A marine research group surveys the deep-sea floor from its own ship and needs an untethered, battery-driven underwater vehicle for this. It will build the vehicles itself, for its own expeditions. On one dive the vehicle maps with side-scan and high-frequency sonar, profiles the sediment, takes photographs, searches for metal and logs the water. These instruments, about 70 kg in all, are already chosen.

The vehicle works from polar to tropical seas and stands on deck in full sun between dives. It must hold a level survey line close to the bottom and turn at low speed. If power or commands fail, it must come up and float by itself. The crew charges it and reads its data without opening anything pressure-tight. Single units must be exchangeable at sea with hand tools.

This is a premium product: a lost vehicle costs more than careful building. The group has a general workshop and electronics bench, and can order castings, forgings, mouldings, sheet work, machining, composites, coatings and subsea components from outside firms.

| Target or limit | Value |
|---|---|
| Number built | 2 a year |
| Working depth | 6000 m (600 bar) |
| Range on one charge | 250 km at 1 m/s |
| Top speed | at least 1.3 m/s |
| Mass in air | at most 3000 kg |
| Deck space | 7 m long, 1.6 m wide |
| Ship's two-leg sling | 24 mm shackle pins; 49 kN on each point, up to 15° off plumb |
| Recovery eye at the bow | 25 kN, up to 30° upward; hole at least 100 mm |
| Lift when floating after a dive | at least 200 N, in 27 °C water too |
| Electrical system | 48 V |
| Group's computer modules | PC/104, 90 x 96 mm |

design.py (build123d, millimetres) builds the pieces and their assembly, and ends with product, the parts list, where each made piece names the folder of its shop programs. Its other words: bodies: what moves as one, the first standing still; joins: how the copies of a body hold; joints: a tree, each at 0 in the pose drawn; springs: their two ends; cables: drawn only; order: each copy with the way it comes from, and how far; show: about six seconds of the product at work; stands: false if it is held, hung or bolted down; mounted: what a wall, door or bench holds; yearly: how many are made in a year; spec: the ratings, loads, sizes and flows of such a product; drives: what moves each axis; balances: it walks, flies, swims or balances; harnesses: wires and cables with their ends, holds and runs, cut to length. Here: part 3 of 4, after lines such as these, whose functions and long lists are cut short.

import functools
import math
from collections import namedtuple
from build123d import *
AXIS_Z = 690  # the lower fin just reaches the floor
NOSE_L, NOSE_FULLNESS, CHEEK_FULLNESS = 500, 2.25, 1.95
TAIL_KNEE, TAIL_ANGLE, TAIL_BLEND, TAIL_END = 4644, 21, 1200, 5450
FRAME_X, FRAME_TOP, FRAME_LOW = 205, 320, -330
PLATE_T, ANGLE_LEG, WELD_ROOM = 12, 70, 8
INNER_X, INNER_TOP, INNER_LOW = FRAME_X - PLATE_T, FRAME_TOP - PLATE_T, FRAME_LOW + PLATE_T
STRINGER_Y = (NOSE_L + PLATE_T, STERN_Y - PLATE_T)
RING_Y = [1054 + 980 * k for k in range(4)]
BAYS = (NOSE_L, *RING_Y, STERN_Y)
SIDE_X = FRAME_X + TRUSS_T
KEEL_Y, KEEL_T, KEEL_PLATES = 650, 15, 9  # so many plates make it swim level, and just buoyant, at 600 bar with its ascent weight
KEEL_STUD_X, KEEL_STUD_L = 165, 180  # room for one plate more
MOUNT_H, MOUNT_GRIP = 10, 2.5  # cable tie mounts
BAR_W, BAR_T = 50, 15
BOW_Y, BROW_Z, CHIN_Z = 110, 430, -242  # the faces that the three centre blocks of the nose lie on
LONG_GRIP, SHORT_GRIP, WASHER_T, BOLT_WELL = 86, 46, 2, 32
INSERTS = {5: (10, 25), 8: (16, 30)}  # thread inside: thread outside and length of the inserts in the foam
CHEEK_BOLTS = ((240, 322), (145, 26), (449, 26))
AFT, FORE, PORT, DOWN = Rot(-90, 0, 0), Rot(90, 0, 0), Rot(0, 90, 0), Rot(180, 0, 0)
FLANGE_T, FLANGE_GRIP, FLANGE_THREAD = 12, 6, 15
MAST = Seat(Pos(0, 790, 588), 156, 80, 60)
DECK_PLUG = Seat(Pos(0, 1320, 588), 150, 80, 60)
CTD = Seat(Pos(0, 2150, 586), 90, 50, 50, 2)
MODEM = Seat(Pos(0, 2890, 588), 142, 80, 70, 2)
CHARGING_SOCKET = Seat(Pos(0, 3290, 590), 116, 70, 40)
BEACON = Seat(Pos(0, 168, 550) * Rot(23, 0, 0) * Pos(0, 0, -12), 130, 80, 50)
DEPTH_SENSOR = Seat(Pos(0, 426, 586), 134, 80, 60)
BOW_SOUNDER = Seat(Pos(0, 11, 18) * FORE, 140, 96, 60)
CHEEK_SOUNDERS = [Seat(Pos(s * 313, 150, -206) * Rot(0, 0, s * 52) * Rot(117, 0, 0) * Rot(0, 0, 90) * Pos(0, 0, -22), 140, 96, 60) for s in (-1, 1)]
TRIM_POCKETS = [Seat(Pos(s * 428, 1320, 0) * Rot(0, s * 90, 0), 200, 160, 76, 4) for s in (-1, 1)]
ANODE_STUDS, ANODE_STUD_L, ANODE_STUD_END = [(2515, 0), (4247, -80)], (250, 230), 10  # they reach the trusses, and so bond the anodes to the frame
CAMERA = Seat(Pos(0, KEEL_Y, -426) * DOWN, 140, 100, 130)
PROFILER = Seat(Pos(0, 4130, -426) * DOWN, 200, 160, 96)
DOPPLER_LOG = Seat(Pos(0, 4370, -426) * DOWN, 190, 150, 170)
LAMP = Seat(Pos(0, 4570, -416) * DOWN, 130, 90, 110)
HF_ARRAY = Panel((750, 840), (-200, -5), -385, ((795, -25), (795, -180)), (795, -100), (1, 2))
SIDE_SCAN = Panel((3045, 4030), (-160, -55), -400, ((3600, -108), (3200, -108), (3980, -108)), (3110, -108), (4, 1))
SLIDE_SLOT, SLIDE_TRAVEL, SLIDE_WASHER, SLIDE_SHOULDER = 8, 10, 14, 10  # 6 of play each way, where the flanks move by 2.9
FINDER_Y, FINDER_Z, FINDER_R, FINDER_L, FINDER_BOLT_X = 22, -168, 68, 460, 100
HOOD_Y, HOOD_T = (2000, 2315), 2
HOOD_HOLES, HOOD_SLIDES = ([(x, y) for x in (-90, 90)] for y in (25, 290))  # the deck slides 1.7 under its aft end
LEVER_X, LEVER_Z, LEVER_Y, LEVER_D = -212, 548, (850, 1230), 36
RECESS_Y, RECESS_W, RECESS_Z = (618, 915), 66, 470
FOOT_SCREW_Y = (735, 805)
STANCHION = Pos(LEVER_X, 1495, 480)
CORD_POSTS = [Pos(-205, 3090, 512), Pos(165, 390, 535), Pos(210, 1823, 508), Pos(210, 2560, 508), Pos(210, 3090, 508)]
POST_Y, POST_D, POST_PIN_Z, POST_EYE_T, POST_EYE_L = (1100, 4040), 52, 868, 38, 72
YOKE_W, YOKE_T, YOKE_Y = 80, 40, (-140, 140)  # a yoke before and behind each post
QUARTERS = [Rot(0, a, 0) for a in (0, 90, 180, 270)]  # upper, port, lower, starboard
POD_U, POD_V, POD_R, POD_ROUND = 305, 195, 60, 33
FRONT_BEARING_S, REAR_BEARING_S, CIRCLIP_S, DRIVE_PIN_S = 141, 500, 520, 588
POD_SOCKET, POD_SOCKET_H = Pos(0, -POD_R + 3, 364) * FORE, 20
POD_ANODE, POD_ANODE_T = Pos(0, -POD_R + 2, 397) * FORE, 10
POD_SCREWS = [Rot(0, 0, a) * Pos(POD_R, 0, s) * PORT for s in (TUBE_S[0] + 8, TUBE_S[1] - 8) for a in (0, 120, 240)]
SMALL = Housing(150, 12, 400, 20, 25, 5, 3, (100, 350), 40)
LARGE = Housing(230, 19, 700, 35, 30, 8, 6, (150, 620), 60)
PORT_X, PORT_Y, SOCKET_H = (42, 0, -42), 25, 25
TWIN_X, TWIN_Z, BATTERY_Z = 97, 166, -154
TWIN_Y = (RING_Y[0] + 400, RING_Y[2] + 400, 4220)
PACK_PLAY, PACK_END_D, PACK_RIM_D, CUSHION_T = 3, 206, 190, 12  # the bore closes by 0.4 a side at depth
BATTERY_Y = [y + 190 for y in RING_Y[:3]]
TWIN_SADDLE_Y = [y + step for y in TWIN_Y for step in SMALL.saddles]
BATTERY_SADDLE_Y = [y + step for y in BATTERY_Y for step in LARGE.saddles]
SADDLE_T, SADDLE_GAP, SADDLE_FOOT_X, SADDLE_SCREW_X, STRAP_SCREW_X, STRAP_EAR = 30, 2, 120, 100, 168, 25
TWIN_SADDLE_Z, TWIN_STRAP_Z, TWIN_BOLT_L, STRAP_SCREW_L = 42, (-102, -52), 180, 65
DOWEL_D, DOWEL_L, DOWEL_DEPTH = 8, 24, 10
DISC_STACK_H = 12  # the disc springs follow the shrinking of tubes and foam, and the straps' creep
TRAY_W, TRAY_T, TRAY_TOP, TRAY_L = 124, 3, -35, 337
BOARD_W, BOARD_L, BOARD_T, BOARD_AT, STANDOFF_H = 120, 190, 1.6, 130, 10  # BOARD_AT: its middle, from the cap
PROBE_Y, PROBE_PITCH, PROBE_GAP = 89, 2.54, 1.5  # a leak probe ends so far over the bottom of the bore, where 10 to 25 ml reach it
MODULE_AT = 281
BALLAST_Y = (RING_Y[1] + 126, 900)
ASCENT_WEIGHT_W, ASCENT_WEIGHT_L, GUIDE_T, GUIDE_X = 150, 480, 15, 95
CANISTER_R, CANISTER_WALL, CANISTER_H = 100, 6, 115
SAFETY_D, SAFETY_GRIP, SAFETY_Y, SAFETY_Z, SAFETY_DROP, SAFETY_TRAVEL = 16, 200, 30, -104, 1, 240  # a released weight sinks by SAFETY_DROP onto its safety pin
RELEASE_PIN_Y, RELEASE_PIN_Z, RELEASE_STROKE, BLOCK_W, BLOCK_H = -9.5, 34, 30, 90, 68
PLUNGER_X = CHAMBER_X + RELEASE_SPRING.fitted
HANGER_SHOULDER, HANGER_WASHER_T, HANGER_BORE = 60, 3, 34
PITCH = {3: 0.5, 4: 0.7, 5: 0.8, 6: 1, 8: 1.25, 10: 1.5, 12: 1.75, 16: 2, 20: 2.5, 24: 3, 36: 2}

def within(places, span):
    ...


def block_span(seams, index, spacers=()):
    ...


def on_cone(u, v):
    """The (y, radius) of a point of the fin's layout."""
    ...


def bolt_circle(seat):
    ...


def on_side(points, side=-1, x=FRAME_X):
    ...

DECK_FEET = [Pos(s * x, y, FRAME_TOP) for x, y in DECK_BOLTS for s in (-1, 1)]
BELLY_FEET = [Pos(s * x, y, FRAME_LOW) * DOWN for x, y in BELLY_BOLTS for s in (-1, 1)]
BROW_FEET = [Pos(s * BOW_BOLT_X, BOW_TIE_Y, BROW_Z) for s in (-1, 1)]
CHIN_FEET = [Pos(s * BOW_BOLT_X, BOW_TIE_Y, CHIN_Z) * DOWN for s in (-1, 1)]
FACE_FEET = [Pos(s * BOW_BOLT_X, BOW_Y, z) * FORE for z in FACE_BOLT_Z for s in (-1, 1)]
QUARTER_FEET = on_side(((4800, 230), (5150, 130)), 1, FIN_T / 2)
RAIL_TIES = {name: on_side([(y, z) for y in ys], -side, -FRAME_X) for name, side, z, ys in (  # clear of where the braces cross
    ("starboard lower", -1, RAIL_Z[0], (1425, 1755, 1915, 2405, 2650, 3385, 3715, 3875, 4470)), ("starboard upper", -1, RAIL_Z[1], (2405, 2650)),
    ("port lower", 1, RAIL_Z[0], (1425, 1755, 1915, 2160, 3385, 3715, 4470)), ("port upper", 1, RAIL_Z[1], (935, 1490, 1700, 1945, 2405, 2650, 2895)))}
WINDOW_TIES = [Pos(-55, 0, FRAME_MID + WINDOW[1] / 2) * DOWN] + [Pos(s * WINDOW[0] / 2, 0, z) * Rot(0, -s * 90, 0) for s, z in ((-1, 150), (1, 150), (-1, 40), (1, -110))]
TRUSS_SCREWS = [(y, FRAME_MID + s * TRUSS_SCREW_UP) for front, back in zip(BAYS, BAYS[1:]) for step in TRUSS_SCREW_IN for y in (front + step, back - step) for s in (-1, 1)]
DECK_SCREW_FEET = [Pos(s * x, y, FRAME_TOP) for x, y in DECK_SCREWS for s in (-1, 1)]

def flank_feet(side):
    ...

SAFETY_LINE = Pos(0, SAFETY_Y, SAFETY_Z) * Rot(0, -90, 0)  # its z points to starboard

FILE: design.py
# ---- Where the units sit, from the hull's datum
HULL = Pos(0, 0, AXIS_Z)
HERE = [Location()]
ROOTS = [turn * Pos(0, *on_cone(0, 0)) * Rot(-TAIL_ANGLE, 0, 0) * Plane.YZ.location for turn in QUARTERS]
PODS = [turn * Pos(0, *on_cone(POD_U, POD_V)) * Rot(-TAIL_ANGLE, 0, 0) * AFT * Rot(0, 0, 180) for turn in QUARTERS]
ROTORS = [pod * Rot(0, 0, 90 * (k % 2)) for k, pod in enumerate(PODS)]
POD_NAMES = ("upper", "port", "lower", "starboard")
HOUSINGS = [Pos(s * TWIN_X, y, TWIN_Z) * AFT * Rot(0, 0, 180) for y in TWIN_Y for s in (-1, 1)]
HOUSING_NAMES = ("control", "payload", "navigation", "power", "starboard drive", "port drive")
BOARDS = ("Signal board-1", "Signal board-2", "Signal board-3", "Power board-1", "Drive board-1", "Drive board-2")
MODULES = ("Computer-1", "Computer-2", "Inertial unit-1")
TRAYS = [Pos(s * TWIN_X, y + SMALL.flange + SMALL.spigot, TWIN_Z) for y in TWIN_Y for s in (-1, 1)]
BOARD_SEAT = Pos(0, BOARD_AT, TRAY_TOP + STANDOFF_H) * Rot(0, 0, 180)
MODULE_SEAT = Pos(0, MODULE_AT, TRAY_TOP)
TRAY_RINGS = [housing * Pos(0, 0, SMALL.flange + SMALL.spigot + TRAY_L) for housing in HOUSINGS]
BATTERIES = [Pos(0, y, BATTERY_Z) * AFT * Rot(0, 0, 180) for y in BATTERY_Y]
SMALL_END, LARGE_END = (Pos(0, 0, size.length + 2 * size.flange) * Rot(0, 180, 0) for size in (SMALL, LARGE))
RELEASES = [Pos(0, y, INNER_LOW + PLATE_T) for y in BALLAST_Y]
RELEASE_NAMES = ("ascent", "descent")  # both lie forward: it sinks bow down with two, swims level with one, and rises bow up with none
WEIGHTS, WEIGHT_GUIDES = ("Ascent weight-1", "Drop weight-1"), (["Weight guide-1", "Weight guide-2"], ["Canister-1"])
SAFETY_PINS = [release * SAFETY_LINE * Pos(0, 0, x) for release, x in zip(RELEASES, (GUIDE_X, math.sqrt(CANISTER_R**2 - (SAFETY_Y - 11) ** 2)))]
PACK_PROBES = [battery * Pos(0, PROBE_GAP - LARGE.bore / 2, LARGE.flange + LARGE.spigot + CUSHION_T) for battery in BATTERIES]
PIN_LINE = Pos(0, RELEASE_PIN_Y, RELEASE_PIN_Z) * PORT
TWIN_SADDLES = [Pos(0, y, TWIN_Z) * FORE for y in TWIN_SADDLE_Y]
BATTERY_SADDLES = [Pos(0, y, BATTERY_Z) * FORE for y in BATTERY_SADDLE_Y]
STRAP_EARS = [saddle * Pos(s * STRAP_SCREW_X, STRAP_EAR, 0) * AFT for saddle in BATTERY_SADDLES for s in (-1, 1)]
STRAP_BACKS = [Pos(0, y, TWIN_Z + TWIN_STRAP_Z[0]) * DOWN for y in TWIN_SADDLE_Y]
BAR_BACKS = [Pos(0, y, INNER_TOP) for y in TWIN_SADDLE_Y] + [Pos(0, y, INNER_LOW) * DOWN for y in BATTERY_SADDLE_Y]
STERN_BARS = [Pos(0, STRINGER_Y[1] - BAR_W / 2, INNER_TOP), Pos(0, STRINGER_Y[1] - BAR_W / 2, INNER_LOW) * DOWN]  # they lead the tail's moment into the stringers
TRUSSES = [Pos(-SIDE_X, 0, 0), Pos(FRAME_X, 0, 0)]
SHOES = [Pos(0, y, INNER_TOP) for y in POST_Y]
YOKES = [shoe * Pos(0, y, 0) for shoe in SHOES for y in YOKE_Y]
SHACKLES = [Pos(0, y, POST_PIN_Z) * Rot(0, 0, turn) for y, turn in zip(POST_Y, (15, 0))]
SOUNDERS = [BOW_SOUNDER, *CHEEK_SOUNDERS]
HOOD = Pos(0, HOOD_Y[0], CTD.place.position.Z)
LEVER = Pos(LEVER_X, LEVER_Y[0], LEVER_Z)


def each(units, *places):
    """The places, repeated in every unit."""
    return [unit * place for unit in units for place in places]


def raised(places, height):
    return each(places, Pos(0, 0, height))


def seat_screws(seat):
    return raised(each([seat.place], *bolt_circle(seat)), FLANGE_GRIP)


def copies(piece, places=HERE):
    return [HULL * place * piece for place in places]


# Screws and bolts, by what they hold
ARRAY_FEET = {f"{hand} {name}-1": on_side(panel.screws, side, -panel.floor) for hand, side in (("Starboard", -1), ("Port", 1)) for name, panel in (("HF array", HF_ARRAY), ("side-scan", SIDE_SCAN))}
ARRAY_SCREWS = {name: feet[1:] for name, feet in ARRAY_FEET.items()}
HOOD_SCREWS = {"Hood-1": each([HOOD], *[Pos(x, y, 0) for x, y in HOOD_SLIDES])}
FITTING_SCREWS = {
    "Mast-1": seat_screws(MAST),
    "Deck plug-1": seat_screws(DECK_PLUG),
    "CTD probe-1": seat_screws(CTD),
    "Hood-1": each([HOOD], *[Pos(x, y, HOOD_T) for x, y in HOOD_HOLES]),
    "Modem-1": seat_screws(MODEM),
    "Charging socket-1": seat_screws(CHARGING_SOCKET),
    "Beacon-1": seat_screws(BEACON),
    "Depth sensor-1": seat_screws(DEPTH_SENSOR),
    "Camera-1": seat_screws(CAMERA),
    "Profiler-1": seat_screws(PROFILER),
    "Doppler log-1": seat_screws(DOPPLER_LOG),
    "Lamp-1": seat_screws(LAMP),
    "Lever foot-1": [Pos(LEVER_X, y, RECESS_Z + FLANGE_GRIP) for y in FOOT_SCREW_Y],
    **{f"Sounder ring-{k + 1}": seat_screws(seat) for k, seat in enumerate(SOUNDERS)},
    **{f"Trim cover-{k + 1}": seat_screws(seat) for k, seat in enumerate(TRIM_POCKETS)},
    **{name: raised(feet[:1], FLANGE_GRIP) for name, feet in ARRAY_FEET.items()},
}
FITTING_INSERTS = {name: raised(places, -HOOD_T if name == "Hood-1" else -FLANGE_GRIP) + (ARRAY_SCREWS | HOOD_SCREWS).get(name, [])
                   for name, places in FITTING_SCREWS.items() if name != "Doppler log-1"}
DECK_INSERTS = {"below": each(DECK_SCREW_FEET, DOWN), "above": [STANCHION, *CORD_POSTS]}
LONG_BOLTS = {
    "deck": DECK_FEET + BROW_FEET,
    "chin": CHIN_FEET,
    "face": FACE_FEET,
    "starboard": flank_feet(-1) + on_side(CHEEK_BOLTS[1:], -1),
    "port": flank_feet(1) + on_side(CHEEK_BOLTS[1:], 1),
    **{f"Tail quarter-{k + 1}": each([turn], *QUARTER_FEET) for k, turn in enumerate(QUARTERS)},
    "Tail cap-1": [Pos(0, TAIL_END, 0) * AFT],
}
SHORT_BOLTS = {"belly": BELLY_FEET, "starboard": on_side(CHEEK_BOLTS[:1], -1), "port": on_side(CHEEK_BOLTS[:1], 1)}
TIE_MOUNTS = {
    "Fore bulkhead-1": [Pos(0, NOSE_L + PLATE_T / 2, 0) * WINDOW_TIES[k] for k in (0, 3, 4)],
    "Ring frame-1": [Pos(0, RING_Y[0], 0) * WINDOW_TIES[k] for k in (0, 1, 2)],
    "Ring frame-3": [Pos(0, RING_Y[2], 0) * WINDOW_TIES[k] for k in (0, 3)],
    **RAIL_TIES,
}


def all_of(table):
    return [place for places in table.values() for place in places]


# ---- Parts list
YELLOW, ORANGE, WHITE = "#e9b821 paint", "#d2481c paint", "#e6e4de paint"
ALUMINIUM, SHEET_ALUMINIUM, STAINLESS, ACETAL = "aluminium 6061-T6", "aluminium 5052-H32", "stainless steel 316", "acetal (POM)"
TITANIUM = "titanium grade 5"  # Ti-6Al-4V
LAMINATE = "phenolic laminate"
FOAM = "foam"
PIECES = {}


def made(material, finish, *names, **more):
    for name in names:
        PIECES[name] = {"folder": name.lower().replace(" ", "_"), "material": material, "finish": finish, **more}


def bought(name, what, finish="stainless steel", **more):
    PIECES[name] = {"bought": what, "finish": finish, **more}


def foam(name, block, places=HERE):
    made(FOAM, YELLOW, name)
    return copies(block, places)


def thread(d, start, end, male=True):
    """Along z between two heights, or between two points."""
    start, end = ([0, 0, at] if isinstance(at, (int, float)) else at for at in (start, end))
    return {"male": male, "d": d, "pitch": PITCH[d], "from": start, "to": end}


STRINGERS = [f"{level} {hand} stringer" for level in ("Upper", "Lower") for hand in ("starboard", "port")]
made(ALUMINIUM, ORANGE, *STRINGERS, "Ring frame", "Fore bulkhead", "Stern bulkhead", "Bow bulkhead", "Bow plate", "Bow beam", "Bow tie", "Cross bar")
made(ALUMINIUM, ORANGE, *[f"Side truss {letter}" for letter in "ABCDE"], "Tail boom", "Boom end", "Tail web", "Ballast deck", "Canister", "Weight guide", "Log deck", "Log tube", "Root strap", "Tapped root strap")
made(ALUMINIUM, WHITE, "Bow eye", "Lever rod")
made(ALUMINIUM, "#b9bab4 anodised aluminium", "Pod clamp", "Tapped pod clamp", "Front carrier", "Motor tube", "Rear carrier", "Seal cone", "Twin saddle", "Battery saddle")
made(SHEET_ALUMINIUM, WHITE, "Trim tab")
made(SHEET_ALUMINIUM, "#b4b8bf paint", "Hood")
made(SHEET_ALUMINIUM, "aluminium", "Tray")
made(TITANIUM, "titanium", "Yoke", "Post shoe", "Housing tube", "Connector cap", "End cap", "Battery tube", "Battery cap")
made(TITANIUM, "#6b5530 paint", "Lifting post")
made(STAINLESS, "stainless steel", "Cord post", "Shaft", "Spinner")
made("phosphor bronze", "bronze", "Coupler")
made(STAINLESS, "stainless steel", "Release pin", threads=[thread(5, PLUNGER_X + 2, PLUNGER_X + 9)])
made("stainless steel 304", "stainless steel", "Compensator spring", "Hanger spring", "Release spring")  # hard-drawn 304 spring wire
made("mild steel S235", "dark grey paint", "Drop weight", "Ascent weight", "Trim weight", "Keel plate")
made(ACETAL, "#dddcd4 plastic", "Stanchion", "Tray ring", "Release block")
made("PVC", "#dddcd4 plastic", "Post collar", "Piston")
made(ACETAL, "#b9bab4 plastic", "Pod nose")
made("rubber", "black rubber", "Pack cushion")
made(LAMINATE, WHITE, "Fin")
made(LAMINATE, "#7a2414 plastic", "Sounder ring")
made(LAMINATE, "#70501c plastic", "Trim cover", "Housing key")
made("ABS", "black plastic", "Battery liner", "Twin liner")
made(ACETAL, "black plastic", "Twin strap", "Battery strap")
made("PA12", "#25282e plastic", "Right propeller", "Left propeller")
made("PA12", "#45300f plastic", "Lever foot")
made("FR4", "green", "Signal board", "Power board", "Drive board")

STANDARD = {  # screws in metal go in with medium-strength threadlocker
    "Yoke screw": "ISO4762 M10x50", "Shoe screw": "ISO4762 M16x70", "Eye screw": "ISO4762 M16x120", "Finder screw": "ISO4762 M8x30",
    "Fitting screw": "ISO4762 M5x20", "Stud": "ROD M8x40", "Root screw": "ISO7380 M6x30", "Tab screw": "ISO7380 M6x16",
    "Clamp screw": "ISO4762 M6x35", "Tube screw": "ISO10642 M4x12", "Truss screw": "ISO4762 M10x20", "Cover screw": "ISO4762 M4x25",
    "Drive pin": "ISO2338 5x30", "Housing screw": "ISO4762 M5x30", "Tray screw": "ISO4762 M5x10",
    "Board screw": "ISO4762 M3x6", "Module screw": "ISO4762 M3x6", "Saddle screw": "ISO4762 M10x35",
    "Battery screw": "ISO4762 M8x50", "Trim screw": "ISO7380 M6x30", "Ring screw": "ISO10642 M5x16", "Anode screw": "ISO4762 M5x20",
    "Round anode stud": f"ROD M8x{ANODE_STUD_L[0]}", "Stern anode stud": f"ROD M8x{ANODE_STUD_L[1]}",
    "Mount screw": "ISO7380 M4x10", "Keel stud": f"ROD M12x{KEEL_STUD_L}", "Stud nut": "ISO4032 M8",
    "Actuator screw": "ISO4762 M5x25", "Cap dowel": f"ISO2338 {DOWEL_D}x{DOWEL_L}",
}
for name, size in STANDARD.items():
    bought(name, size, material=STAINLESS)
for name, length in (("Long bolt", 110), ("Short bolt", 70)):
    bought(name, f"socket cap screw M8 x {length} A4 with captive 24 mm washer and nine disc springs 18 x 8.2 x 1 in series, 1.4 kN after 3.5 mm", material=STAINLESS,
           threads=[thread(8, DISC_STACK_H - length + 28, DISC_STACK_H - length)])
bought("Deck screw", "socket cap screw M8 x 40 A4 with captive 24 mm washer", material=STAINLESS, threads=[thread(8, WASHER_T - 12, WASHER_T - 40)])
bought("Hanger bolt", f"shoulder screw ISO 7379 12 x {HANGER_SHOULDER}, M10, A4, with captive 32 mm washer", material=STAINLESS, threads=[thread(10, 0, -16)])
for name, washer, discs, newtons in (("Array screw", SLIDE_WASHER, "five", 260), ("Hood screw", 18, "eleven", 230)):
    bought(name, f"shoulder screw ISO 7379 6 x {SLIDE_SHOULDER}, M5, A4, with captive {washer} mm washer and {discs} disc springs 12.5 x 6.2 x 0.5 in series, {newtons} N", material=STAINLESS, threads=[thread(5, 0, -9.5)])
for name, length, washer in (("Block screw", 80, 18), ("Cradle screw", 25, 14), ("Key screw", 30, 12)):
    bought(name, f"socket cap screw M6 x {length} A4 with captive {washer} mm washer", material=STAINLESS, threads=[thread(6, WASHER_T - length + 22, WASHER_T - length)])
for name, d in (("Keel nut", 12), ("Anode nut", 8)):
    bought(name, f"nylon-insert lock nut DIN 985 M{d} A4", material=STAINLESS, threads=[thread(d, 0, d, male=False)])
bought("Spinner screw", "socket cap screw M6 x 45 A4 with nylon locking patch", material=STAINLESS, threads=[thread(6, -21, -45)])
for name, size in (("Front", 6002), ("Rear", 6003)):
    for ring in ("inner", "outer"):
        bought(f"{name} {ring} ring", f"BEARING {size}", "steel")
for name, size in (("Pod", "103x3.53"), ("Cone", "44.5x2")):
    bought(f"{name} O-ring", f"ORING {size}", "black rubber", material="rubber NBR")
for name, size in (("Housing", "144x3.53"), ("Battery", "224x3.53")):  # these bear the sea's whole pressure
    bought(f"{name} O-ring", f"ORING {size}", "black rubber", material="rubber NBR 90 Shore A")
SHACKLE = "bow shackle, 24 mm screw pin, 6.5 t"
MOTOR = "frameless brushless motor 108 x 120, 48 V, 3 N m, peak 6 N m, 1000 rpm, Hall sensors, 8-pin socket"
ACTUATOR = "oil-filled linear actuator 24 V 30 W, 1400 N at 10 mm/s, stroke 30, flange-mounted, with 1.5 W power-to-hold clutch and RS-485 watchdog"
bought("Shackle bow", SHACKLE, "#7d7050 paint", material=STAINLESS, threads=[thread(24, [-20, 0, 0], [-42, 0, 0], male=False)])
bought("Shackle pin", SHACKLE, "#7d7050 paint", material=STAINLESS, threads=[thread(24, -62, -84)])
bought("Stator", MOTOR, "copper", material="laminated silicon steel", grams=6100)
bought("Rotor", MOTOR, "nickel", material="steel ring with neodymium magnets", grams=1750)
bought("Actuator case", ACTUATOR, material=STAINLESS, grams=1400)

bought("Actuator rod", ACTUATOR, material=STAINLESS, grams=155, threads=[thread(5, PLUNGER_X, PLUNGER_X + 11, male=False)])
bought("Safety pin", f"ball detent pin {SAFETY_D} x {SAFETY_GRIP} A4 with shoulder and pull ring", material=STAINLESS)
bought("Leak probe", "long-pin header 1 x 2, pitch 2.54, gold-plated", "brass", material="brass", grams=0.4)
bought("Pack probe", "leak probe, two bare electrodes in an epoxy body, with its lead", "black plastic", grams=4)
bought("Shaft seal", "rotary shaft seal 15 x 26 x 7, type A, nbr", "black rubber", material="rubber", grams=5.5)
bought("Circlip", "shaft circlip DIN 471 17 x 1, groove 16.2 x 1.1", "blackened spring steel", material="spring steel", grams=0.8, flexible=True)
bought("Diaphragm", "rolling diaphragm, bore 76, piston 70, NBR", "black rubber", material="rubber NBR", grams=14)
bought("Oil plug", "screw plug M8 A4 with bonded seal", material=STAINLESS, threads=[thread(8, 0, -8)])
bought("Vent plug", "vacuum port plug M20 with face seal, titanium", "titanium", grams=30, threads=[thread(20, 0, -14)])
bought("Fill valve", "oil fill valve M8 A4 with ball check, sealing cap and bonded seal", material=STAINLESS, threads=[thread(8, 0, -16)])
bought("Relief valve", "deep-sea pressure relief valve M20 with face seal, titanium, opens outward at 0.7 bar, bore 12", "titanium", grams=45, threads=[thread(20, 0, -14)])
bought("Pod connector", "deep-sea bulkhead connector M16 with face seal and tails, 8 pins, 14 A", "titanium", grams=60, threads=[thread(16, 0, -15)])
bought("Pod anode", "zinc button anode 24 x 10", "zinc", material="zinc")
for name, length in (("Twin bolt", TWIN_BOLT_L), ("Strap screw", STRAP_SCREW_L)):
    bought(name, f"socket cap screw M10 x {length} A4 with captive washer and eight disc springs 20 x 10.2 x 1.1 in series, 1.5 kN after 2.7 mm", material=STAINLESS,
           threads=[thread(10, DISC_STACK_H - length + 32, DISC_STACK_H - length)])
for name, size in (("Fitting insert", 5), ("Deck insert", 8)):
    outer, length = INSERTS[size]
    bought(name, f"threaded insert M{size} in M{outer} x {length} A4, set with epoxy", material=STAINLESS, threads=[thread(outer, 0, -length), thread(size, 0, -length, male=False)])
bought("Bulkhead connector", "deep-sea bulkhead connector M20 with face seal, 600 bar, 300 V", "titanium", grams=110, threads=[thread(20, 0, -45)])
bought("Standoff", "brass board pillar M3, 10 high, with a 6 mm stud", "brass", material="brass", grams=2.2, threads=[thread(3, -0.75, -6), thread(3, 10, 4, male=False)])
bought("Tie mount", "screw-down cable tie saddle 22 x 16, nylon", "black plastic", grams=3)
bought("Rigging screw", "closed rigging screw M10 A4 with swage end", material=STAINLESS, grams=420, threads=[thread(10, 0, -20)])
bought("Battery pack", "lithium-ion battery pack 48 V 180 Ah with 25 A fuse, thermistors and protection board, which has a leak input and reports by RS-485", "blue plastic", grams=50000)
bought("Computer", "PC/104 computer module with disk and heat sink, 5 V 8 W, RS-485 and Ethernet", "black anodised aluminium", grams=620)
bought("Inertial unit", "fibre-optic inertial unit 5 V 6 W, RS-485", "aluminium", grams=800)
bought("Mast", "potted radio and GPS antenna mast with transceiver, 24 V 5 W", "#eee8dc plastic", grams=3400)
bought("Deck plug", "deep-sea shorting plug in its flanged socket (main switch), 60 V 2 A", "#e2e2e0 plastic", grams=1900)
bought("Charging socket", "flanged deep-sea charging socket with sealing cap, blocking diode, 20 A fuse and Ethernet contacts, 60 V", "#dddcd4 plastic", grams=620)
bought("CTD probe", "conductivity and temperature probe, 24 V 1 W", "#e8e2d0 plastic", grams=1700)
bought("Modem", "acoustic modem transducer, 24 V 15 W", "#e0dad2 plastic", grams=3900)
bought("Beacon", "flashing recovery beacon, three lenses, with its own cell, 24 V 2 W", "chrome", grams=1100)
bought("Depth sensor", "depth sensor 700 bar, 24 V 1 W", "#cdbb9c plastic", grams=1500)
bought("Echo sounder", "echo sounder 200 kHz, 24 V 3 W", "#b4b6ac plastic", grams=1100)
bought("Finder", "potted electromagnetic finder antenna, 24 V 10 W", "#4d2c12 plastic", grams=13500,
       threads=[thread(8, [s * FINDER_BOLT_X, BOW_Y - FINDER_Y, 0], [s * FINDER_BOLT_X, BOW_Y - FINDER_Y - 20, 0], male=False) for s in (-1, 1)])
bought("Camera", "deep-sea still camera, 24 V 6 W, Ethernet, flash output", "titanium", grams=2900)
bought("Profiler", "sub-bottom profiler, 24 V 15 W, Ethernet", "black plastic", grams=6200)
bought("Doppler log", "Doppler velocity log 300 kHz, 24 V 8 W", "black plastic", grams=7600)
bought("Lamp", "deep-sea strobe, 24 V 10 W, trigger input", "clear", grams=1700)
bought("Round anode", "zinc disc anode 90 x 14", "zinc", material="zinc")
for hand in ("Starboard", "Port"):
    bought(f"{hand} HF array", f"high-frequency sonar array, {hand.lower()}, 24 V 6 W, Ethernet", "#3a3420 plastic", grams=1900)
    bought(f"{hand} side-scan", f"side-scan sonar array 80 kHz, {hand.lower()}, 24 V 10 W, Ethernet", "#5c4c28 plastic", grams=8200)
    bought(f"{hand} anode", f"zinc hull anode 176 x 70, {hand.lower()}", "#54482a paint", material="zinc")


# ---- Joins, joints and order of assembly
UP, BELOW, AHEAD, ASTERN, TO_PORT, TO_STARBOARD = [0, 0, 1], [0, 0, -1], [0, -1, 0], [0, 1, 0], [1, 0, 0], [-1, 0, 0]
OUT = [450, 0, 0]  # through the open side of the frame


def at(place, x=0, y=0, z=0):
    """A point of a place, in the product's frame."""
    return [round(v, 3) for v in (HULL * place * Pos(x, y, z)).position]


def way(place, x=0, y=0, z=1):
    return [round(v, 6) for v in (place * Pos(x, y, z)).position - place.position]


def some(name, count, unit=0):
    """The copies in one unit, where each unit has so many."""
    return [f"{name}-{unit * count + k + 1}" for k in range(count)]


def put(names, side=None, travel=0):
    step = {"put": [names] if isinstance(names, str) else names}
    return {**step, "from": side, "travel": travel} if side else step


def listed_for(held, name, table):
    first = sum(len(table[key]) for key in list(table)[: list(table).index(held)])
    return [f"{name}-{first + k + 1}" for k in range(len(table[held]))]


def screws_for(held, name="Fitting screw", table=FITTING_SCREWS, travel=120):
    return put(listed_for(held, name, table), way(table[held][0]), travel)


def frame_mount_steps():
    return [put(copy, way(place), 25) for frame in list(TIE_MOUNTS)[:3] for name in ("Tie mount", "Mount screw") for copy, place in zip(listed_for(frame, name, TIE_MOUNTS), TIE_MOUNTS[frame])]


def truss_steps(k):
    """Each truss of one side gets its tie mounts, and is then screwed on."""
    out, inward, steps = (TO_STARBOARD, TO_PORT)[k], (TO_PORT, TO_STARBOARD)[k], []
    for bay, letter in enumerate("ABCDE"):
        truss, group = f"Side truss {letter}-{k + 1}", f"truss {letter}{k + 1}"
        mounts = [n for n, place in enumerate(all_of(TIE_MOUNTS), 1) if place.position.X * out[0] > INNER_X and within([place], block_span(BAYS, bay))]
        dressed = [put(truss), *[put([f"{name}-{n}" for n in mounts], inward, 25) for name in ("Tie mount", "Mount screw")]]
        steps += [{"group": group, "steps": dressed}, put(f"@{group}", out, 50)] if mounts else [put(truss, out, 50)]
    return [*steps, put(some("Truss screw", len(TRUSS_SCREWS), k), out, 40)]


def keel_steps():
    plates = [{"put": [plate], "path": [[0, 0, KEEL_STUD_L - KEEL_T * k], OUT]} for k, plate in enumerate(some("Keel plate", KEEL_PLATES))]
    return [put(some("Keel stud", 2), UP, 80), *plates, put(some("Keel nut", 2), UP, 80)]


def fit(*names):
    steps = []
    for name in names:
        steps += [screws_for(name, "Fitting insert", FITTING_INSERTS)] if name in FITTING_INSERTS else []
        steps += [put(name, way(FITTING_SCREWS[name][0]), 220), screws_for(name)]
        steps += [screws_for(name, screw, table) for screw, table in (("Array screw", ARRAY_SCREWS), ("Hood screw", HOOD_SCREWS)) if name in table]
    return steps


UPPER_BARS, LOWER_BARS = ([*some("Cross bar", 6, k), f"Cross bar-{13 + k}"] for k in (0, 1))


def frame_steps():
    return [
        put("Lower starboard stringer-1"),
        put(some("Ring frame", 4) + LOWER_BARS, UP, 100),
        *[step for k in (1, 2) for step in ({"group": f"canister {k}", "steps": [put(f"Ballast deck-{k}"), put(WEIGHT_GUIDES[k - 1], BELOW, 30)]}, put(f"@canister {k}", UP, 220))],
        {"group": "log mount", "steps": [put("Log deck-1"), put("Log tube-1", BELOW, 30)]}, put("@log mount", UP, 220),
        put("Lower port stringer-1", TO_PORT, 100),
        put("Upper starboard stringer-1", TO_STARBOARD, 100),
        put("Upper port stringer-1", TO_PORT, 100),
        {"put": UPPER_BARS, "path": [[0, 0, -100], OUT]},
        put("Fore bulkhead-1", AHEAD, 50),
        put(some("Bow plate", 2), AHEAD, 50),
        put(some("Bow tie", 2), AHEAD, 350),
        put("Bow bulkhead-1", AHEAD, 150),
        put("Bow beam-1", AHEAD, 150),
        put("Stern bulkhead-1", ASTERN, 50),
        put("Tail boom-1", ASTERN, 50),
        *[put(f"Tail web-{k + 1}", way(turn), 400) for k, turn in enumerate(QUARTERS)],
        put("Boom end-1", ASTERN, 50),
    ]


def frame_welds():  # TIG fillets
    stringers = [f"{name}-1" for name in STRINGERS]
    pairs = [(stringers, [*some("Ring frame", 4), "Fore bulkhead-1", "Stern bulkhead-1"]), (stringers[:2], UPPER_BARS),
             (stringers[2:], [*LOWER_BARS, *some("Ballast deck", 2), "Log deck-1"]), (some("Bow plate", 2), ["Fore bulkhead-1", "Bow bulkhead-1", "Bow beam-1", *some("Bow tie", 2)]),
             (["Tail boom-1"], ["Stern bulkhead-1", "Boom end-1", *some("Tail web", 4)]), (["Stern bulkhead-1"], [*some("Tail web", 4), UPPER_BARS[-1], LOWER_BARS[-1]]),
             (WEIGHT_GUIDES[0], ["Ballast deck-1"]), (WEIGHT_GUIDES[1], ["Ballast deck-2"]), (["Log tube-1"], ["Log deck-1"])]
    return [[a, b, "weld"] for these, those in pairs for a in these for b in those]


def housing_steps(k):
    n, name, rings, screws = k + 1, HOUSING_NAMES[k], some("Housing O-ring", 4, k), some("Housing screw", 6, k)
    rack = [put(f"Connector cap-{n}"), put(rings[0], ASTERN, 30), put(rings[1], ASTERN, 30), put(some("Bulkhead connector", 3, k), AHEAD, 60),
            put(f"Tray-{n}", ASTERN, 30), put(some("Tray screw", 2, k), ASTERN, 20), put(some("Standoff", 5, k), UP, 20), put(f"@{name} board", UP, 60), put(some("Board screw", 5, k), UP, 20)]
    if name == "navigation":
        rack.insert(1, put("Cap dowel-1", UP, 20))
    if k < len(MODULES):
        rack += [put(MODULES[k], UP, 30), put(some("Module screw", 4, k), UP, 100)]
    rack += [put(f"Tray ring-{n}", ASTERN, 20), put(some("Ring screw", 2, k), ASTERN, 30), put(f"Housing O-ring-{4 * len(HOUSINGS) + n}", ASTERN, 20)]
    shut = [put(f"Housing tube-{n}", ASTERN, 420), put(screws[:3], AHEAD, 50), put(f"@{name} end", ASTERN, 50), put(screws[3:], ASTERN, 50), put([f"Vent plug-{n}", f"Relief valve-{n}"], ASTERN, 30)]
    return [{"group": f"{name} end", "steps": [put(f"End cap-{n}"), put(rings[2], AHEAD, 30), put(rings[3], AHEAD, 30)]},
            {"group": f"{name} board", "steps": [put(BOARDS[k]), put(f"Leak probe-{n}", BELOW, 10)]},
            {"group": f"{name} housing", "steps": rack + shut},
            {"put": [f"@{name} housing"], "path": [[0, 0, -55], [400 if k % 2 else -400, 0, 0]]}]


def saddle_steps(kind, liners, lift):
    """Each saddle gets its liners on the bench."""
    steps = []
    for k, saddle in enumerate(some(f"{kind} saddle", 6)):
        group, lined = f"{kind.lower()} saddle {k + 1}", [put(saddle), put(some(f"{kind} liner", liners, k), UP if lift > 0 else BELOW, 150)]
        steps += [{"group": group, "steps": lined}, {"put": [f"@{group}"], "path": [[0, 0, lift], OUT]}]
    return steps


def twin_strap_steps(k):
    n, ahead = k + 1, SMALL.saddles[k % 2] + SOCKET_H + SADDLE_T / 2
    return [{"group": f"twin strap {n}", "steps": [put(f"Twin strap-{n}"), put(f"Twin bolt-{n}", BELOW, TWIN_BOLT_L)]},
            {"put": [f"@twin strap {n}"], "path": [[0, 0, -28], [0, -ahead, 0], OUT]}]


def battery_steps(k):
    n, caps, rings, screws = k + 1, some("Battery cap", 2, k), some("Battery O-ring", 4, k), [some("Battery screw", LARGE.screws, 2 * k + end) for end in (0, 1)]
    cushions, valves = some("Pack cushion", 2, k), some("Relief valve", 2, len(HOUSINGS) // 2 + k)
    return [{"group": f"battery {n} lid", "steps": [put(caps[0]), put(rings[0], ASTERN, 40), put(rings[1], ASTERN, 40), put([f"Bulkhead connector-{18 + n}", valves[0]], AHEAD, 60)]},
            {"group": f"pack {n}", "steps": [put(f"Battery pack-{n}"), put(f"Pack probe-{n}", AHEAD, 20)]},
            {"group": f"battery {n}", "steps": [put(caps[1]), put(rings[2], AHEAD, 40), put(rings[3], AHEAD, 40), put(f"Battery tube-{n}", AHEAD, 50), put(screws[1], ASTERN, 70),
                                                put(cushions[1], AHEAD, 700), put(f"@pack {n}", AHEAD, 700), put(cushions[0], AHEAD, 50),
                                                put(f"@battery {n} lid", AHEAD, 50), put(screws[0], AHEAD, 70), put([f"Vent plug-{6 + n}", valves[1]], ASTERN, 30)]},
            {"put": [f"@battery {n}"], "path": [[0, 0, 137], OUT]}]


def propeller(k):
    return f"{('Right', 'Left')[k % 2]} propeller-{k // 2 + 1}"


def thruster_steps(k):
    n, name, pod = k + 1, POD_NAMES[k], PODS[k]
    aft, fore, side, other = way(pod), way(pod, z=-1), way(pod, 1, 0, 0), way(pod, -1, 0, 0)
    inner, outer, rings, covers = some("Rear inner ring", 2, k), some("Rear outer ring", 2, k), some("Pod O-ring", 2, k), some("Cover screw", 6, k)
    radial = [put(screw, way(pod * place), 20) for screw, place in zip(some("Tube screw", 6, k), POD_SCREWS)]
    return [
        {"group": f"{name} rotor", "steps": [put(f"Shaft-{n}"), put(f"Rotor-{n}", fore, 160), put([f"Front inner ring-{n}", f"Front outer ring-{n}"], fore, 20)]},
        {"group": f"{name} rear", "steps": [put(f"Rear carrier-{n}"), put(rings[1], fore, 20), put(f"Cone O-ring-{n}", aft, 20),
                                            put([f"Pod connector-{n}", f"Pod anode-{n}"], way(pod * POD_SOCKET), 30), put(f"Anode screw-{n}", way(pod * POD_ANODE), 30)]},
        {"group": f"{name} front", "steps": [put(f"Front carrier-{n}"), put(rings[0], aft, 20), put(f"Diaphragm-{n}", fore, 20), put(f"Piston-{n}", fore, 20),
                                             put(f"Compensator spring-{n}", fore, 20), put(f"Pod nose-{n}", fore, 60), put(covers[:3], fore, 80)]},
        {"group": f"{name} thruster", "steps": [
            put(f"Motor tube-{n}"), put(f"Stator-{n}", aft, 200), put(f"@{name} rear", aft, 40), *radial[3:], put(f"@{name} rotor", fore, 520), put(f"@{name} front", fore, 40), *radial[:3],
            put([inner[0], outer[0]], aft, 140), put([inner[1], outer[1]], aft, 140), put(f"Circlip-{n}", aft, 120), put(f"Seal cone-{n}", aft, 130), put(covers[3:], aft, 90),
            put(f"Shaft seal-{n}", aft, 70), put([f"Fill valve-{n}", f"Oil plug-{n}"], side, 20), put(f"Drive pin-{n}", way(ROTORS[k], 1, 0, 0), 50), put(propeller(k), aft, 60), put(f"Spinner-{n}", aft, 20), put(f"Spinner screw-{n}", aft, 100)]},
        put(f"Fin-{n}", way(QUARTERS[k]), 100), put(f"Tapped root strap-{n}", side, 30), put(f"Root strap-{n}", other, 30), put(some("Root screw", 10, k), other, 40),
        put(f"Tapped pod clamp-{n}", side, 80), put(some("Cradle screw", 2, k), other, 40),
        put(f"@{name} thruster", other, 170), put(f"Pod clamp-{n}", other, 80), put(some("Clamp screw", 2, k), other, 50),
    ]


def release_steps(k):
    n, name = k + 1, RELEASE_NAMES[k]
    return [{"group": f"{name} actuator", "steps": [put([f"Actuator case-{n}", f"Actuator rod-{n}"]), put(f"Release pin-{n}", TO_STARBOARD, 40)]},
            {"group": f"{name} release", "steps": [put(f"Release block-{n}"), put(f"Release spring-{n}", TO_PORT, 120), put(f"@{name} actuator", TO_PORT, 150), put(some("Actuator screw", 4, k), TO_PORT, 90)]},
            {"put": [f"@{name} release"], "path": [[0, 0, 80], OUT]}, put(some("Block screw", 2, k), UP, 90)]


def arming_steps(k):
    """The weights go in last, with the vehicle off and its release pins open; they hang on their safety pins until it is switched on."""
    n, name = k + 1, RELEASE_NAMES[k]
    return [{"group": f"{name} weight", "steps": [put(WEIGHTS[k]), put(f"Coupler-{n}", UP, 60), put(f"Hanger spring-{n}", BELOW, 80), put(f"Hanger bolt-{n}", BELOW, 100)]},
            put(f"@{name} weight", BELOW, 220), put(f"Safety pin-{n}", TO_STARBOARD, SAFETY_TRAVEL)]


def lifting_steps():
    steps = [{"put": some("Yoke", 4), "path": [[0, 0, -80], OUT]}, {"put": some("Yoke screw", 16), "path": [[0, 0, -90], OUT]}]
    for n in (1, 2):
        steps += [{"group": f"post {n}", "steps": [put(f"Lifting post-{n}"), put(f"Post shoe-{n}", UP, 620)]}, put(f"@post {n}", UP, 50)]
    return [*steps, {"put": some("Shoe screw", 8), "path": [[0, 0, -110], OUT]}]


def deck_steps():
    """The blocks come down over the lifting posts."""
    steps = [{"group": f"{name.lower()} deck", "steps": [put(f"{name} deck-1"), put(some("Deck insert", 2, k), BELOW, 40)]} for k, name in enumerate(("Mast", "Probe"))]
    return [*steps, put("@mast deck", UP, 620), put("@probe deck", UP, 300), put([f"{name} deck-1" for name in ("Middle", "Modem", "Aft", "Stern")] + ["Brow-1"], UP, 620),
            put(some("Deck spacer", 2), UP, 300), screws_for("deck", "Long bolt", LONG_BOLTS, 300), {"put": some("Deck screw", 4), "path": [[0, 0, -110], OUT]}]


def side_steps(k):
    hand, out = (("Starboard", TO_STARBOARD), ("Port", TO_PORT))[k]
    n, key = k + 1, hand.lower()
    nuts = some("Stud nut", 4, k)
    return [put([f"Round anode stud-{n}", f"Stern anode stud-{n}"], out, 30), put(nuts[:2], out, 260),
            put([f"{hand} flank {letter}-1" for letter in "ABCDEF"] + [f"{hand} cheek-1"], out, 260), put(f"Flank spacer-{n}", out, 260),
            screws_for(key, "Long bolt", LONG_BOLTS, 280), screws_for(key, "Short bolt", SHORT_BOLTS, 160),
            put(f"Echo sounder-{n + 1}", way(CHEEK_SOUNDERS[k].place), 100), put(f"Trim weight-{n}", out, 120),
            *fit(f"Sounder ring-{n + 1}", f"Trim cover-{n}", f"{hand} HF array-1", f"{hand} side-scan-1"), put(f"Trim screw-{n}", out, 40),
            put(nuts[2:], out, 50), put([f"Round anode-{n}", f"{hand} anode-1"], out, 80), put(some("Anode nut", 4)[k::2], out, 50)]


def order_of_assembly():
    return [
        *frame_steps(),
        *lifting_steps(),
        *frame_mount_steps(), *release_steps(0), *release_steps(1),
        *saddle_steps("Battery", 1, 60), put(some("Saddle screw", 12, 1), BELOW, 70),
        *[step for k in range(len(BATTERIES)) for step in battery_steps(k)],
        {"put": some("Battery strap", 6), "path": [[0, 0, 140], OUT]}, {"put": some("Strap screw", 12), "path": [[0, 0, 200], OUT]},
        *saddle_steps("Twin", 2, -60), put(some("Saddle screw", 12), UP, 70), put("Housing key-1", AHEAD, 30), put(some("Key screw", 2), AHEAD, 100),
        *[step for k in range(len(HOUSINGS)) for step in housing_steps(k)],
        *[step for k in reversed(range(len(TWIN_SADDLES))) for step in twin_strap_steps(k)],
        *keel_steps(),
        *[step for k in range(len(PODS)) for step in thruster_steps(k)],
        *[put(names, out, 30) for k, out in enumerate((TO_STARBOARD, TO_PORT)) for names in (f"Trim tab-{k + 1}", some("Tab screw", 2, k))],
        put("Bow eye-1", AHEAD, 50), put(some("Eye screw", 4), ASTERN, 121), put("Finder-1", AHEAD, 200), put(some("Finder screw", 2), ASTERN, 40),
        put("Nose panel-1", AHEAD, 150), screws_for("face", "Long bolt", LONG_BOLTS, 150),
        *deck_steps(), put(some("Post collar", 2), UP, 330),
        put(some("Shackle bow", 2), UP, 80), *[put(f"Shackle pin-{k + 1}", way(place, 1, 0, 0), 100) for k, place in enumerate(SHACKLES)],
        screws_for("above", "Deck insert", DECK_INSERTS), put(some("Stud", 6), UP, 100), put(["Stanchion-1", *some("Cord post", 5)], UP, 100),
        {"group": "lever", "steps": [put("Lever foot-1"), put("Lever rod-1", ASTERN, 70), put("Rigging screw-1", ASTERN, 30)]},
        screws_for("Lever foot-1", "Fitting insert", FITTING_INSERTS), {"put": ["@lever"], "path": [[0, -38, 0], [0, 0, 150]]}, screws_for("Lever foot-1"),
        *truss_steps(0), *truss_steps(1),
        put(["Fore belly-1", "Middle belly-1", "Aft belly-1", "Chin-1"], BELOW, 220), screws_for("belly", "Short bolt", SHORT_BOLTS, 150), screws_for("chin", "Long bolt", LONG_BOLTS, 220),
        *fit("Camera-1", "Profiler-1", "Doppler log-1", "Lamp-1"),
        *fit("Mast-1", "Deck plug-1", "CTD probe-1", "Hood-1", "Modem-1", "Charging socket-1", "Beacon-1", "Depth sensor-1"),  # plugged above deck, on their service loops
        put("Echo sounder-1", AHEAD, 100), *fit("Sounder ring-1"), *side_steps(0), *side_steps(1),  # the sounders too are plugged outside
        *[step for k, turn in enumerate(QUARTERS) for step in (put(f"Tail quarter-{k + 1}", way(turn, 1, 0, 1), 500), screws_for(f"Tail quarter-{k + 1}", "Long bolt", LONG_BOLTS, 340))],
        put("Tail cap-1", ASTERN, 500), screws_for("Tail cap-1", "Long bolt", LONG_BOLTS, 200),
        *arming_steps(0), *arming_steps(1),
    ]


def joins():
    """The housings need none: they are shut in by their liners, ribs and sprung straps."""
    listed = frame_welds()
    listed += [["Deck spacer-1", "Mast deck-1", "glue"], ["Deck spacer-2", "Middle deck-1", "glue"], ["Flank spacer-1", "Starboard flank E-1", "glue"],
               ["Flank spacer-2", "Port flank E-1", "glue"], ["Lever rod-1", "Lever foot-1", "glue"], ["Post collar-1", "Mast deck-1", "glue"], ["Post collar-2", "Stern deck-1", "glue"]]
    listed += [[strip, f"{kind} saddle-{k + 1}", "glue"] for kind, count in (("Battery", 1), ("Twin", 2)) for k in range(6) for strip in some(f"{kind} liner", count, k)]
    listed += [[f"Leak probe-{k + 1}", board, "solder"] for k, board in enumerate(BOARDS)]
    listed += [[f"Pack probe-{k + 1}", f"Battery pack-{k + 1}", "glue"] for k in range(len(BATTERIES))]
    listed += [["Cap dowel-1", "Connector cap-3", "press"]]
    listed += [[f"Lifting post-{n}", f"Post shoe-{n}", "press"] for n in (1, 2)]
    for k in range(len(PODS)):  # the drive pin is only m6 in H7, and the hub shuts it in
        pairs = [("Stator", "Motor tube", "press"), ("Rotor", "Shaft", "glue"), ("Front inner ring", "Shaft", "press"), ("Drive pin", "Shaft", "press"), ("Shaft seal", "Seal cone", "press"), ("Piston", "Diaphragm", "glue")]
        listed += [[f"{a}-{k + 1}", f"{b}-{k + 1}", how] for a, b, how in pairs]
        listed += [[ring, f"Shaft-{k + 1}", "press"] for ring in some("Rear inner ring", 2, k)]
        listed += [[f"{half}-{k + 1}", f"Motor tube-{k + 1}", "clamp"] for half in ("Pod clamp", "Tapped pod clamp")]
    return listed


BODIES, JOINTS, DRIVES = {"hull": []}, [], []
for k, (name, pod) in enumerate(zip(POD_NAMES, PODS)):
    turning = ("Shaft", "Rotor", "Front inner ring", "Circlip", "Drive pin", "Spinner", "Spinner screw")
    BODIES[f"{name} rotor"] = [f"{piece}-{k + 1}" for piece in turning] + some("Rear inner ring", 2, k) + [propeller(k)]
    JOINTS.append({"name": f"{name} propeller", "type": "hinge", "on": "hull", "moves": f"{name} rotor", "at": at(pod, z=REAR_BEARING_S), "axis": way(pod)})
    DRIVES.append({"joint": f"{name} propeller", "by": [f"Stator-{k + 1}", f"Rotor-{k + 1}"], "rated": 3, "peak": 6, "speed": 6000})
for k, (name, release) in enumerate(zip(RELEASE_NAMES, RELEASES)):
    BODIES[f"{name} pin"] = [f"Release pin-{k + 1}", f"Actuator rod-{k + 1}"]
    BODIES[f"{name} weight"] = [WEIGHTS[k], *[f"{piece}-{k + 1}" for piece in ("Coupler", "Hanger spring", "Hanger bolt")]]
    BODIES[f"{name} safety pin"] = [f"Safety pin-{k + 1}"]
    JOINTS.append({"name": f"{name} safety", "type": "slide", "on": "hull", "moves": f"{name} safety pin", "at": at(SAFETY_PINS[k]), "axis": TO_STARBOARD, "range": [0, SAFETY_TRAVEL], "comes_out": True})
    JOINTS.append({"name": f"{name} release", "type": "slide", "on": "hull", "moves": f"{name} pin", "at": at(release * PIN_LINE), "axis": TO_PORT, "range": [0, RELEASE_STROKE]})
    JOINTS.append({"name": f"{name} drop", "type": "slide", "on": "hull", "moves": f"{name} weight", "at": at(release), "axis": BELOW, "range": [0, 240],
                   "after": {f"{name} safety": SAFETY_TRAVEL, f"{name} release": RELEASE_STROKE}, "comes_out": True, "holds_by": [f"Release pin-{k + 1}", f"Coupler-{k + 1}"]})
    DRIVES.append({"joint": f"{name} release", "by": [f"Actuator case-{k + 1}", f"Actuator rod-{k + 1}"], "rated": 1400, "peak": 1800, "speed": 10})
for k, (name, shackle) in enumerate(zip(("fore shackle", "aft shackle"), SHACKLES)):
    BODIES[name] = [f"Shackle bow-{k + 1}", f"Shackle pin-{k + 1}"]
    JOINTS.append({"name": name, "type": "hinge", "on": "hull", "moves": name, "at": at(shackle), "axis": way(shackle, 1, 0, 0), "slack": True})


def thrust(*turns):
    """Turns of the upper, port, lower and starboard propellers; the side ones are left-handed."""
    return {f"{name} propeller": 360 * count * (1 if k % 2 else -1) for k, (name, count) in enumerate(zip(POD_NAMES, turns))}


# ---- Wiring
# 48 V, 35 A: three packs in parallel (a 25 A fuse in each) > Batteries > power board. The nearest pack gives 16 A of it, and 23 A if another has dropped out,
#   until the controller halves the drives' current. The deck plug holds the main contactor, and a second one in series once the drives are precharged
#   and the controller has armed them. Pulling the plug drops both, and so stops all drives.
# 48 V, 15.4 A each: power board (20 A fuses) > Drive feed > two drive boards (a 15 A fuse for each bridge) > Thruster cables > four motors.
#   Each bridge holds its motor to 370 W, or 7.7 A from the packs: 3 N m at 1000 rpm, and for seconds 6 N m up to 500 rpm.
# 48 V, 3.5 A: power board (5 A fuse) > Trunk > three signal boards, which make 5 V for their module and 24 V for two fused segments.
# 24 V, 2 A at most: each segment feeds its sensors or a release. A release that loses its supply or its orders drops its weight, once its safety pin is out.
# Orders and navigation go by RS-485. Camera and sonar data go by Ethernet to the payload computer; both computers are reached through the charging socket while they run.
# Each pack reports its cells, current, heat and leak probe to the power board, and takes no charge when wet or hot. Each board has a leak probe too; an alarm ends the dive.
# 54 V, 15 A: the charging socket > Batteries > all three packs.
MOTOR_AMPS, PACK_AMPS, CHARGE_AMPS, TRUNK_AMPS, UNIT_AMPS = 7.7, 16, 15, 1.8, 1.25
PAIR_CORES = ("red", "black", "white", "blue", "yellow", "green", "brown", "grey")
MOTOR_CORES = ("orange", "white", "green", "blue", "brown", "black", "grey", "violet")
CUT_LIST = {  # free lengths from hold to hold; the branch of a deck unit or a sounder has a service loop, so that it is plugged outside the hull
    "Trunk": (65, 525, 65, 640, 390, 255, 255, 310, 265, 165, 340, 120, 360, 620, 740),
    "Batteries": (180, 580, 395, 250, 390, 255, 195, 405, 325, 165, 340, 575),
    "Drive feed": (385, 340, 255, 270, 330),
    "Thruster cables, starboard drive": (285, 775, 330, 400, 345, 400),
    "Thruster cables, port drive": (285, 775, 345, 400, 330, 400),
    "Sounders": (325, 580, 115, 510, 480, 590),
    "Deck sensors": (325, 130, 560, 365, 550, 75, 570),
    "Survey sensors": (65, 260, 220, 495, 400, 480, 400, 220, 255, 505),
    "Sonar arrays": (455, 175, 580, 335, 220),
    "Midship sensors": (75, 585, 700, 255, 65, 490, 360, 255, 720),
    "Stern sensors": (400, 340, 165, 165, 510, 725, 440),
}


def lan(number):
    return [(f"TP{number}", f"TN{number}"), (f"RP{number}", f"RN{number}")]


# The sockets of the boards, as the pair of nets in each column
SEGMENT_PAIRS = {n: [(f"+24V_{n}", "GND")] * 4 + [(f"A{n}", f"B{n}")] * 3 + [("FLASH", "GND"), *lan(2 * n - 1), *lan(2 * n)] for n in (1, 2)}
TRUNK_PAIRS = [("+48V", "GND"), ("A", "B"), ("FLASH", "GND"), *lan(5), *lan(6)]
MODULE_PAIRS = [("+5V", "GND"), ("A", "B"), *lan(7)]
SUPPLY_PAIRS = [("+48V", "GND"), ("A", "B")] * 3 + [("PLUG", "COIL")]
PACK_PAIRS = [("AP", "BP")] * 3
TRUNK_COLUMNS = ((1, 2, 6, 7), (1, 2, 3, 4, 5, 6, 7), (1, 2, 3, 4, 5, 6, 7))  # control, payload, navigation
SEGMENT_COLUMNS = {  # housing and segment: the columns that serve each unit
    (0, 1): {"bow": (1, 5), "right": (2, 6), "left": (3, 7)},
    (0, 2): {"mast": (1, 5), "depth": (2, 6), "beacon": (3, 7)},
    (1, 1): {"finder": (1, 5), "release": (2, 6), "camera": (3, 8, 9, 10)},
    (1, 2): {"release": (1, 5), "right": (2, 9, 10), "left": (3, 11, 12)},
    (2, 1): {"modem": (1, 5), "probe": (2, 6), "right": (3, 9, 10), "left": (4, 11, 12)},
    (2, 2): {"log": (1, 5), "lamp": (2, 6, 8), "profiler": (3, 9, 10)},
}


def pinout(pairs, columns=None):
    """The net on each pin of a two-row socket, pair by pair."""
    return {column + row * len(pairs): pairs[column - 1][row] for column in columns or range(1, len(pairs) + 1) for row in (0, 1)}


def supply_pins(pairs, columns):
    return [pin for column in columns if pairs[column - 1][0][0] == "+" for pin in pinout(pairs, [column])]


def spot(x, y, z):
    return at(Pos(x, y, z))


def port(housing, number, inside=False):
    """One of the three bulkhead connectors of a housing, from outside or inside."""
    place, name = HOUSINGS[housing] * Pos(PORT_X[number], PORT_Y, 0), f"Bulkhead connector-{3 * housing + number + 1}"
    if inside:
        return name, place * Pos(0, 0, SMALL.flange + SMALL.spigot)
    return {"on": name, "by": "M23 24", "at": at(place, z=-SOCKET_H), "out": AHEAD, "keyed": f"key position {number + 1}, and the housing's name on its sleeve"}


def tails(name, place, pins, radius=6.5):
    """Wires that leave the back of a round connector."""
    circle = {str(pin): at(place * Rot(0, 0, 360 * k / len(pins)), x=radius) for k, pin in enumerate(pins)}
    return {"on": name, "by": "lead", "at": at(place), "out": way(place), "pins": circle}


def socket(name, place, by="M12 4"):
    return {"on": name, "by": by, "at": at(place), "out": way(place), "keyed": "each branch is cut to reach its own unit, and named on its sleeve"}


def under(name, seat, by="M12 4", x=0):
    return socket(name, seat.place * Pos(x, 0, -seat.depth) * DOWN, by)


def tied(host, bundle, *numbers):
    """Ties on these mounts of a frame or rail, round a bundle so far across."""
    mounts = listed_for(host, "Tie mount", TIE_MOUNTS)
    return [{"tie": mounts[k], "at": at(TIE_MOUNTS[host][k], z=MOUNT_H + bundle / 2), "along": ASTERN} for k in numbers]


def notch(rail, ring):
    """The cable way over a rail in a ring frame."""
    x, _, z = RAIL_TIES[rail][0].position
    return x - math.copysign(22, x), RING_Y[ring - 1], z + 31


def fork(x, y, z, along=ASTERN):
    return {"at": spot(x, y, z), "along": along}


def harness(name, after, ends, runs, forks=(), cover=None, length=None, **conductors):
    """Runs name their ends and forks, and list ties and guide points between them; the free lengths come from the cut list."""
    holds, laid, lengths = dict(forks), [], iter(CUT_LIST.get(name, [length]))
    for run in runs:
        via = [run[0], next(lengths)]
        for item in run[1:-1]:
            if isinstance(item, dict):
                holds[tie := f"t{len(holds) + 1}"] = item
                via += [tie, next(lengths)]
            else:
                via.append(spot(*item) if isinstance(item, tuple) else item)
        laid.append({"via": [*via, run[-1]], "cover": cover} if cover else [*via, run[-1]])
    return {"name": name, "after": after, "ends": ends, "holds": holds, "runs": laid, **conductors}


def pair_cable(start, end, pairs, columns, amps=0, far_pins=range(1, 9)):
    """A cable with a twisted pair for each of these columns."""
    pins, loaded = pinout(pairs, columns), supply_pins(pairs, columns)
    cores = [[net, str(pin), str(far), colour + " 0.5 mm2" * (pin in loaded), amps if pin in loaded else 0.05] for (pin, net), far, colour in zip(pins.items(), far_pins, PAIR_CORES[0 if loaded else 2 :])]
    return {"kind": f"{len(pins)}x0.25 screened twisted-pair subsea cable", "d": {4: 6.2, 6: 6.6, 8: 7}[len(pins)], "from": start, "to": end, "cores": cores}


def feed_pins(k):
    return {3 * k + 1: "GND", 3 * k + 2: "GND", 3 * k + 3: "A", 3 * k + 7: f"DRIVE{k + 1}", 3 * k + 8: f"DRIVE{k + 1}", 3 * k + 9: "B"}


def motor_pins(motor):
    return dict(enumerate(["+5V", *[f"{kind}{phase}{motor}" for kind in ("H", "") for phase in "UVW"], "GND"], 1))


def rack_wire(net, start, end, size=None, amps=0.05):
    colour = "black" if net == "GND" else "red" if size else {"TP": "orange", "TN": "grey", "RP": "green", "RN": "violet"}.get(net[:2]) or {"A": "white", "B": "blue"}.get(net[0], "yellow")
    return [net, start, end, f"{size or 'AWG24'} PTFE {colour}", amps]


def rack_harnesses():
    """Each connector's tails are threaded through the cap, and then get their plug for the board; data pairs are twisted."""
    paired = [(housing, 0, "J1", TRUNK_PAIRS, columns, TRUNK_AMPS) for housing, columns in enumerate(TRUNK_COLUMNS)] + [(3, 2, "J3", SUPPLY_PAIRS, range(1, 8), TRUNK_AMPS)]
    paired += [(housing, n, f"J{n + 1}", SEGMENT_PAIRS[n], sorted(sum(units.values(), ())), UNIT_AMPS) for (housing, n), units in SEGMENT_COLUMNS.items()]
    sockets = [(housing, n, ref, pinout(pairs, columns), supply_pins(pairs, columns), "AWG22", amps) for housing, n, ref, pairs, columns, amps in paired]
    sockets += [(3, 1, "J2", feed_pins(0) | feed_pins(1), (1, 2, 4, 5, 7, 8, 10, 11), "AWG16", MOTOR_AMPS)]
    for housing in (4, 5):
        sockets += [(housing, n, ref, motor_pins(motor), (5, 6, 7), "AWG16", MOTOR_AMPS) for motor, n, ref in ((1, 0, "J2"), (2, 2, "J3"))]
        sockets.append((housing, 1, "J1", dict(enumerate(("GND", "GND", "A", "+48V", "+48V", "B"), 1)), (1, 2, 4, 5), "AWG16", MOTOR_AMPS))
    for housing, number, ref, pins, loaded, *load in sockets:
        wires = [rack_wire(net, f"port.{pin}", f"board.{pin}", *load * (pin in loaded)) for pin, net in pins.items()]
        ends = {"port": tails(*port(housing, number, inside=True), pins), "board": {"board": BOARDS[housing], "ref": ref, "fitted_in_place": True}}
        yield harness(f"{HOUSING_NAMES[housing].capitalize()} rack {ref}", some("Board screw", 5, housing)[0], ends, [["port", "board"]], length=90, wires=wires)
    packs = [(ref, Pos(6 * (k - 1), 3, 0) * Rot(0, 0, 90), {k + 1: "GND", k + 4: "BAT"}, ("AWG12", PACK_AMPS), 90) for k, ref in enumerate(("J1", "J4", "J5"))]
    name, place = port(3, 0, inside=True)
    for ref, offset, pins, load, length in [*packs, ("J6", Pos(0, -6, 0), {pin + 6: net for pin, net in sorted(pinout(PACK_PAIRS).items())}, (), 65)]:
        wires = [rack_wire(net, f"port.{pin}", f"board.{n}", *load) for n, (pin, net) in enumerate(pins.items(), 1)]
        ends = {"port": tails(name, place * offset, pins, radius=2), "board": {"board": BOARDS[3], "ref": ref, "fitted_in_place": True, "keyed": "like sockets lie in parallel, so any of them serves"}}
        yield harness(f"Power rack {ref}", some("Board screw", 5, 3)[0], ends, [["port", "board"]], length=length, wires=wires)
    for housing, (module_name, columns) in enumerate(zip(MODULES, ((1, 2, 3, 4), (1, 2, 3, 4), (1, 2)))):
        ends = {"board": {"board": BOARDS[housing], "ref": "J4"},
                "module": {"on": module_name, "by": "Micro-Fit 2x4", "at": at(TRAYS[housing] * MODULE_SEAT, -22, -45, 48), "out": AHEAD, "row": TO_PORT}}
        wires = [rack_wire(net, f"board.{pin}", f"module.{pin}", *("AWG22", 1.6) * (pin in supply_pins(MODULE_PAIRS, columns))) for pin, net in pinout(MODULE_PAIRS, columns).items()]
        yield harness(f"{HOUSING_NAMES[housing].capitalize()} module lead", some("Module screw", 4, housing)[0], ends, [["board", "module"]], cover="twisted", length=60, wires=wires)
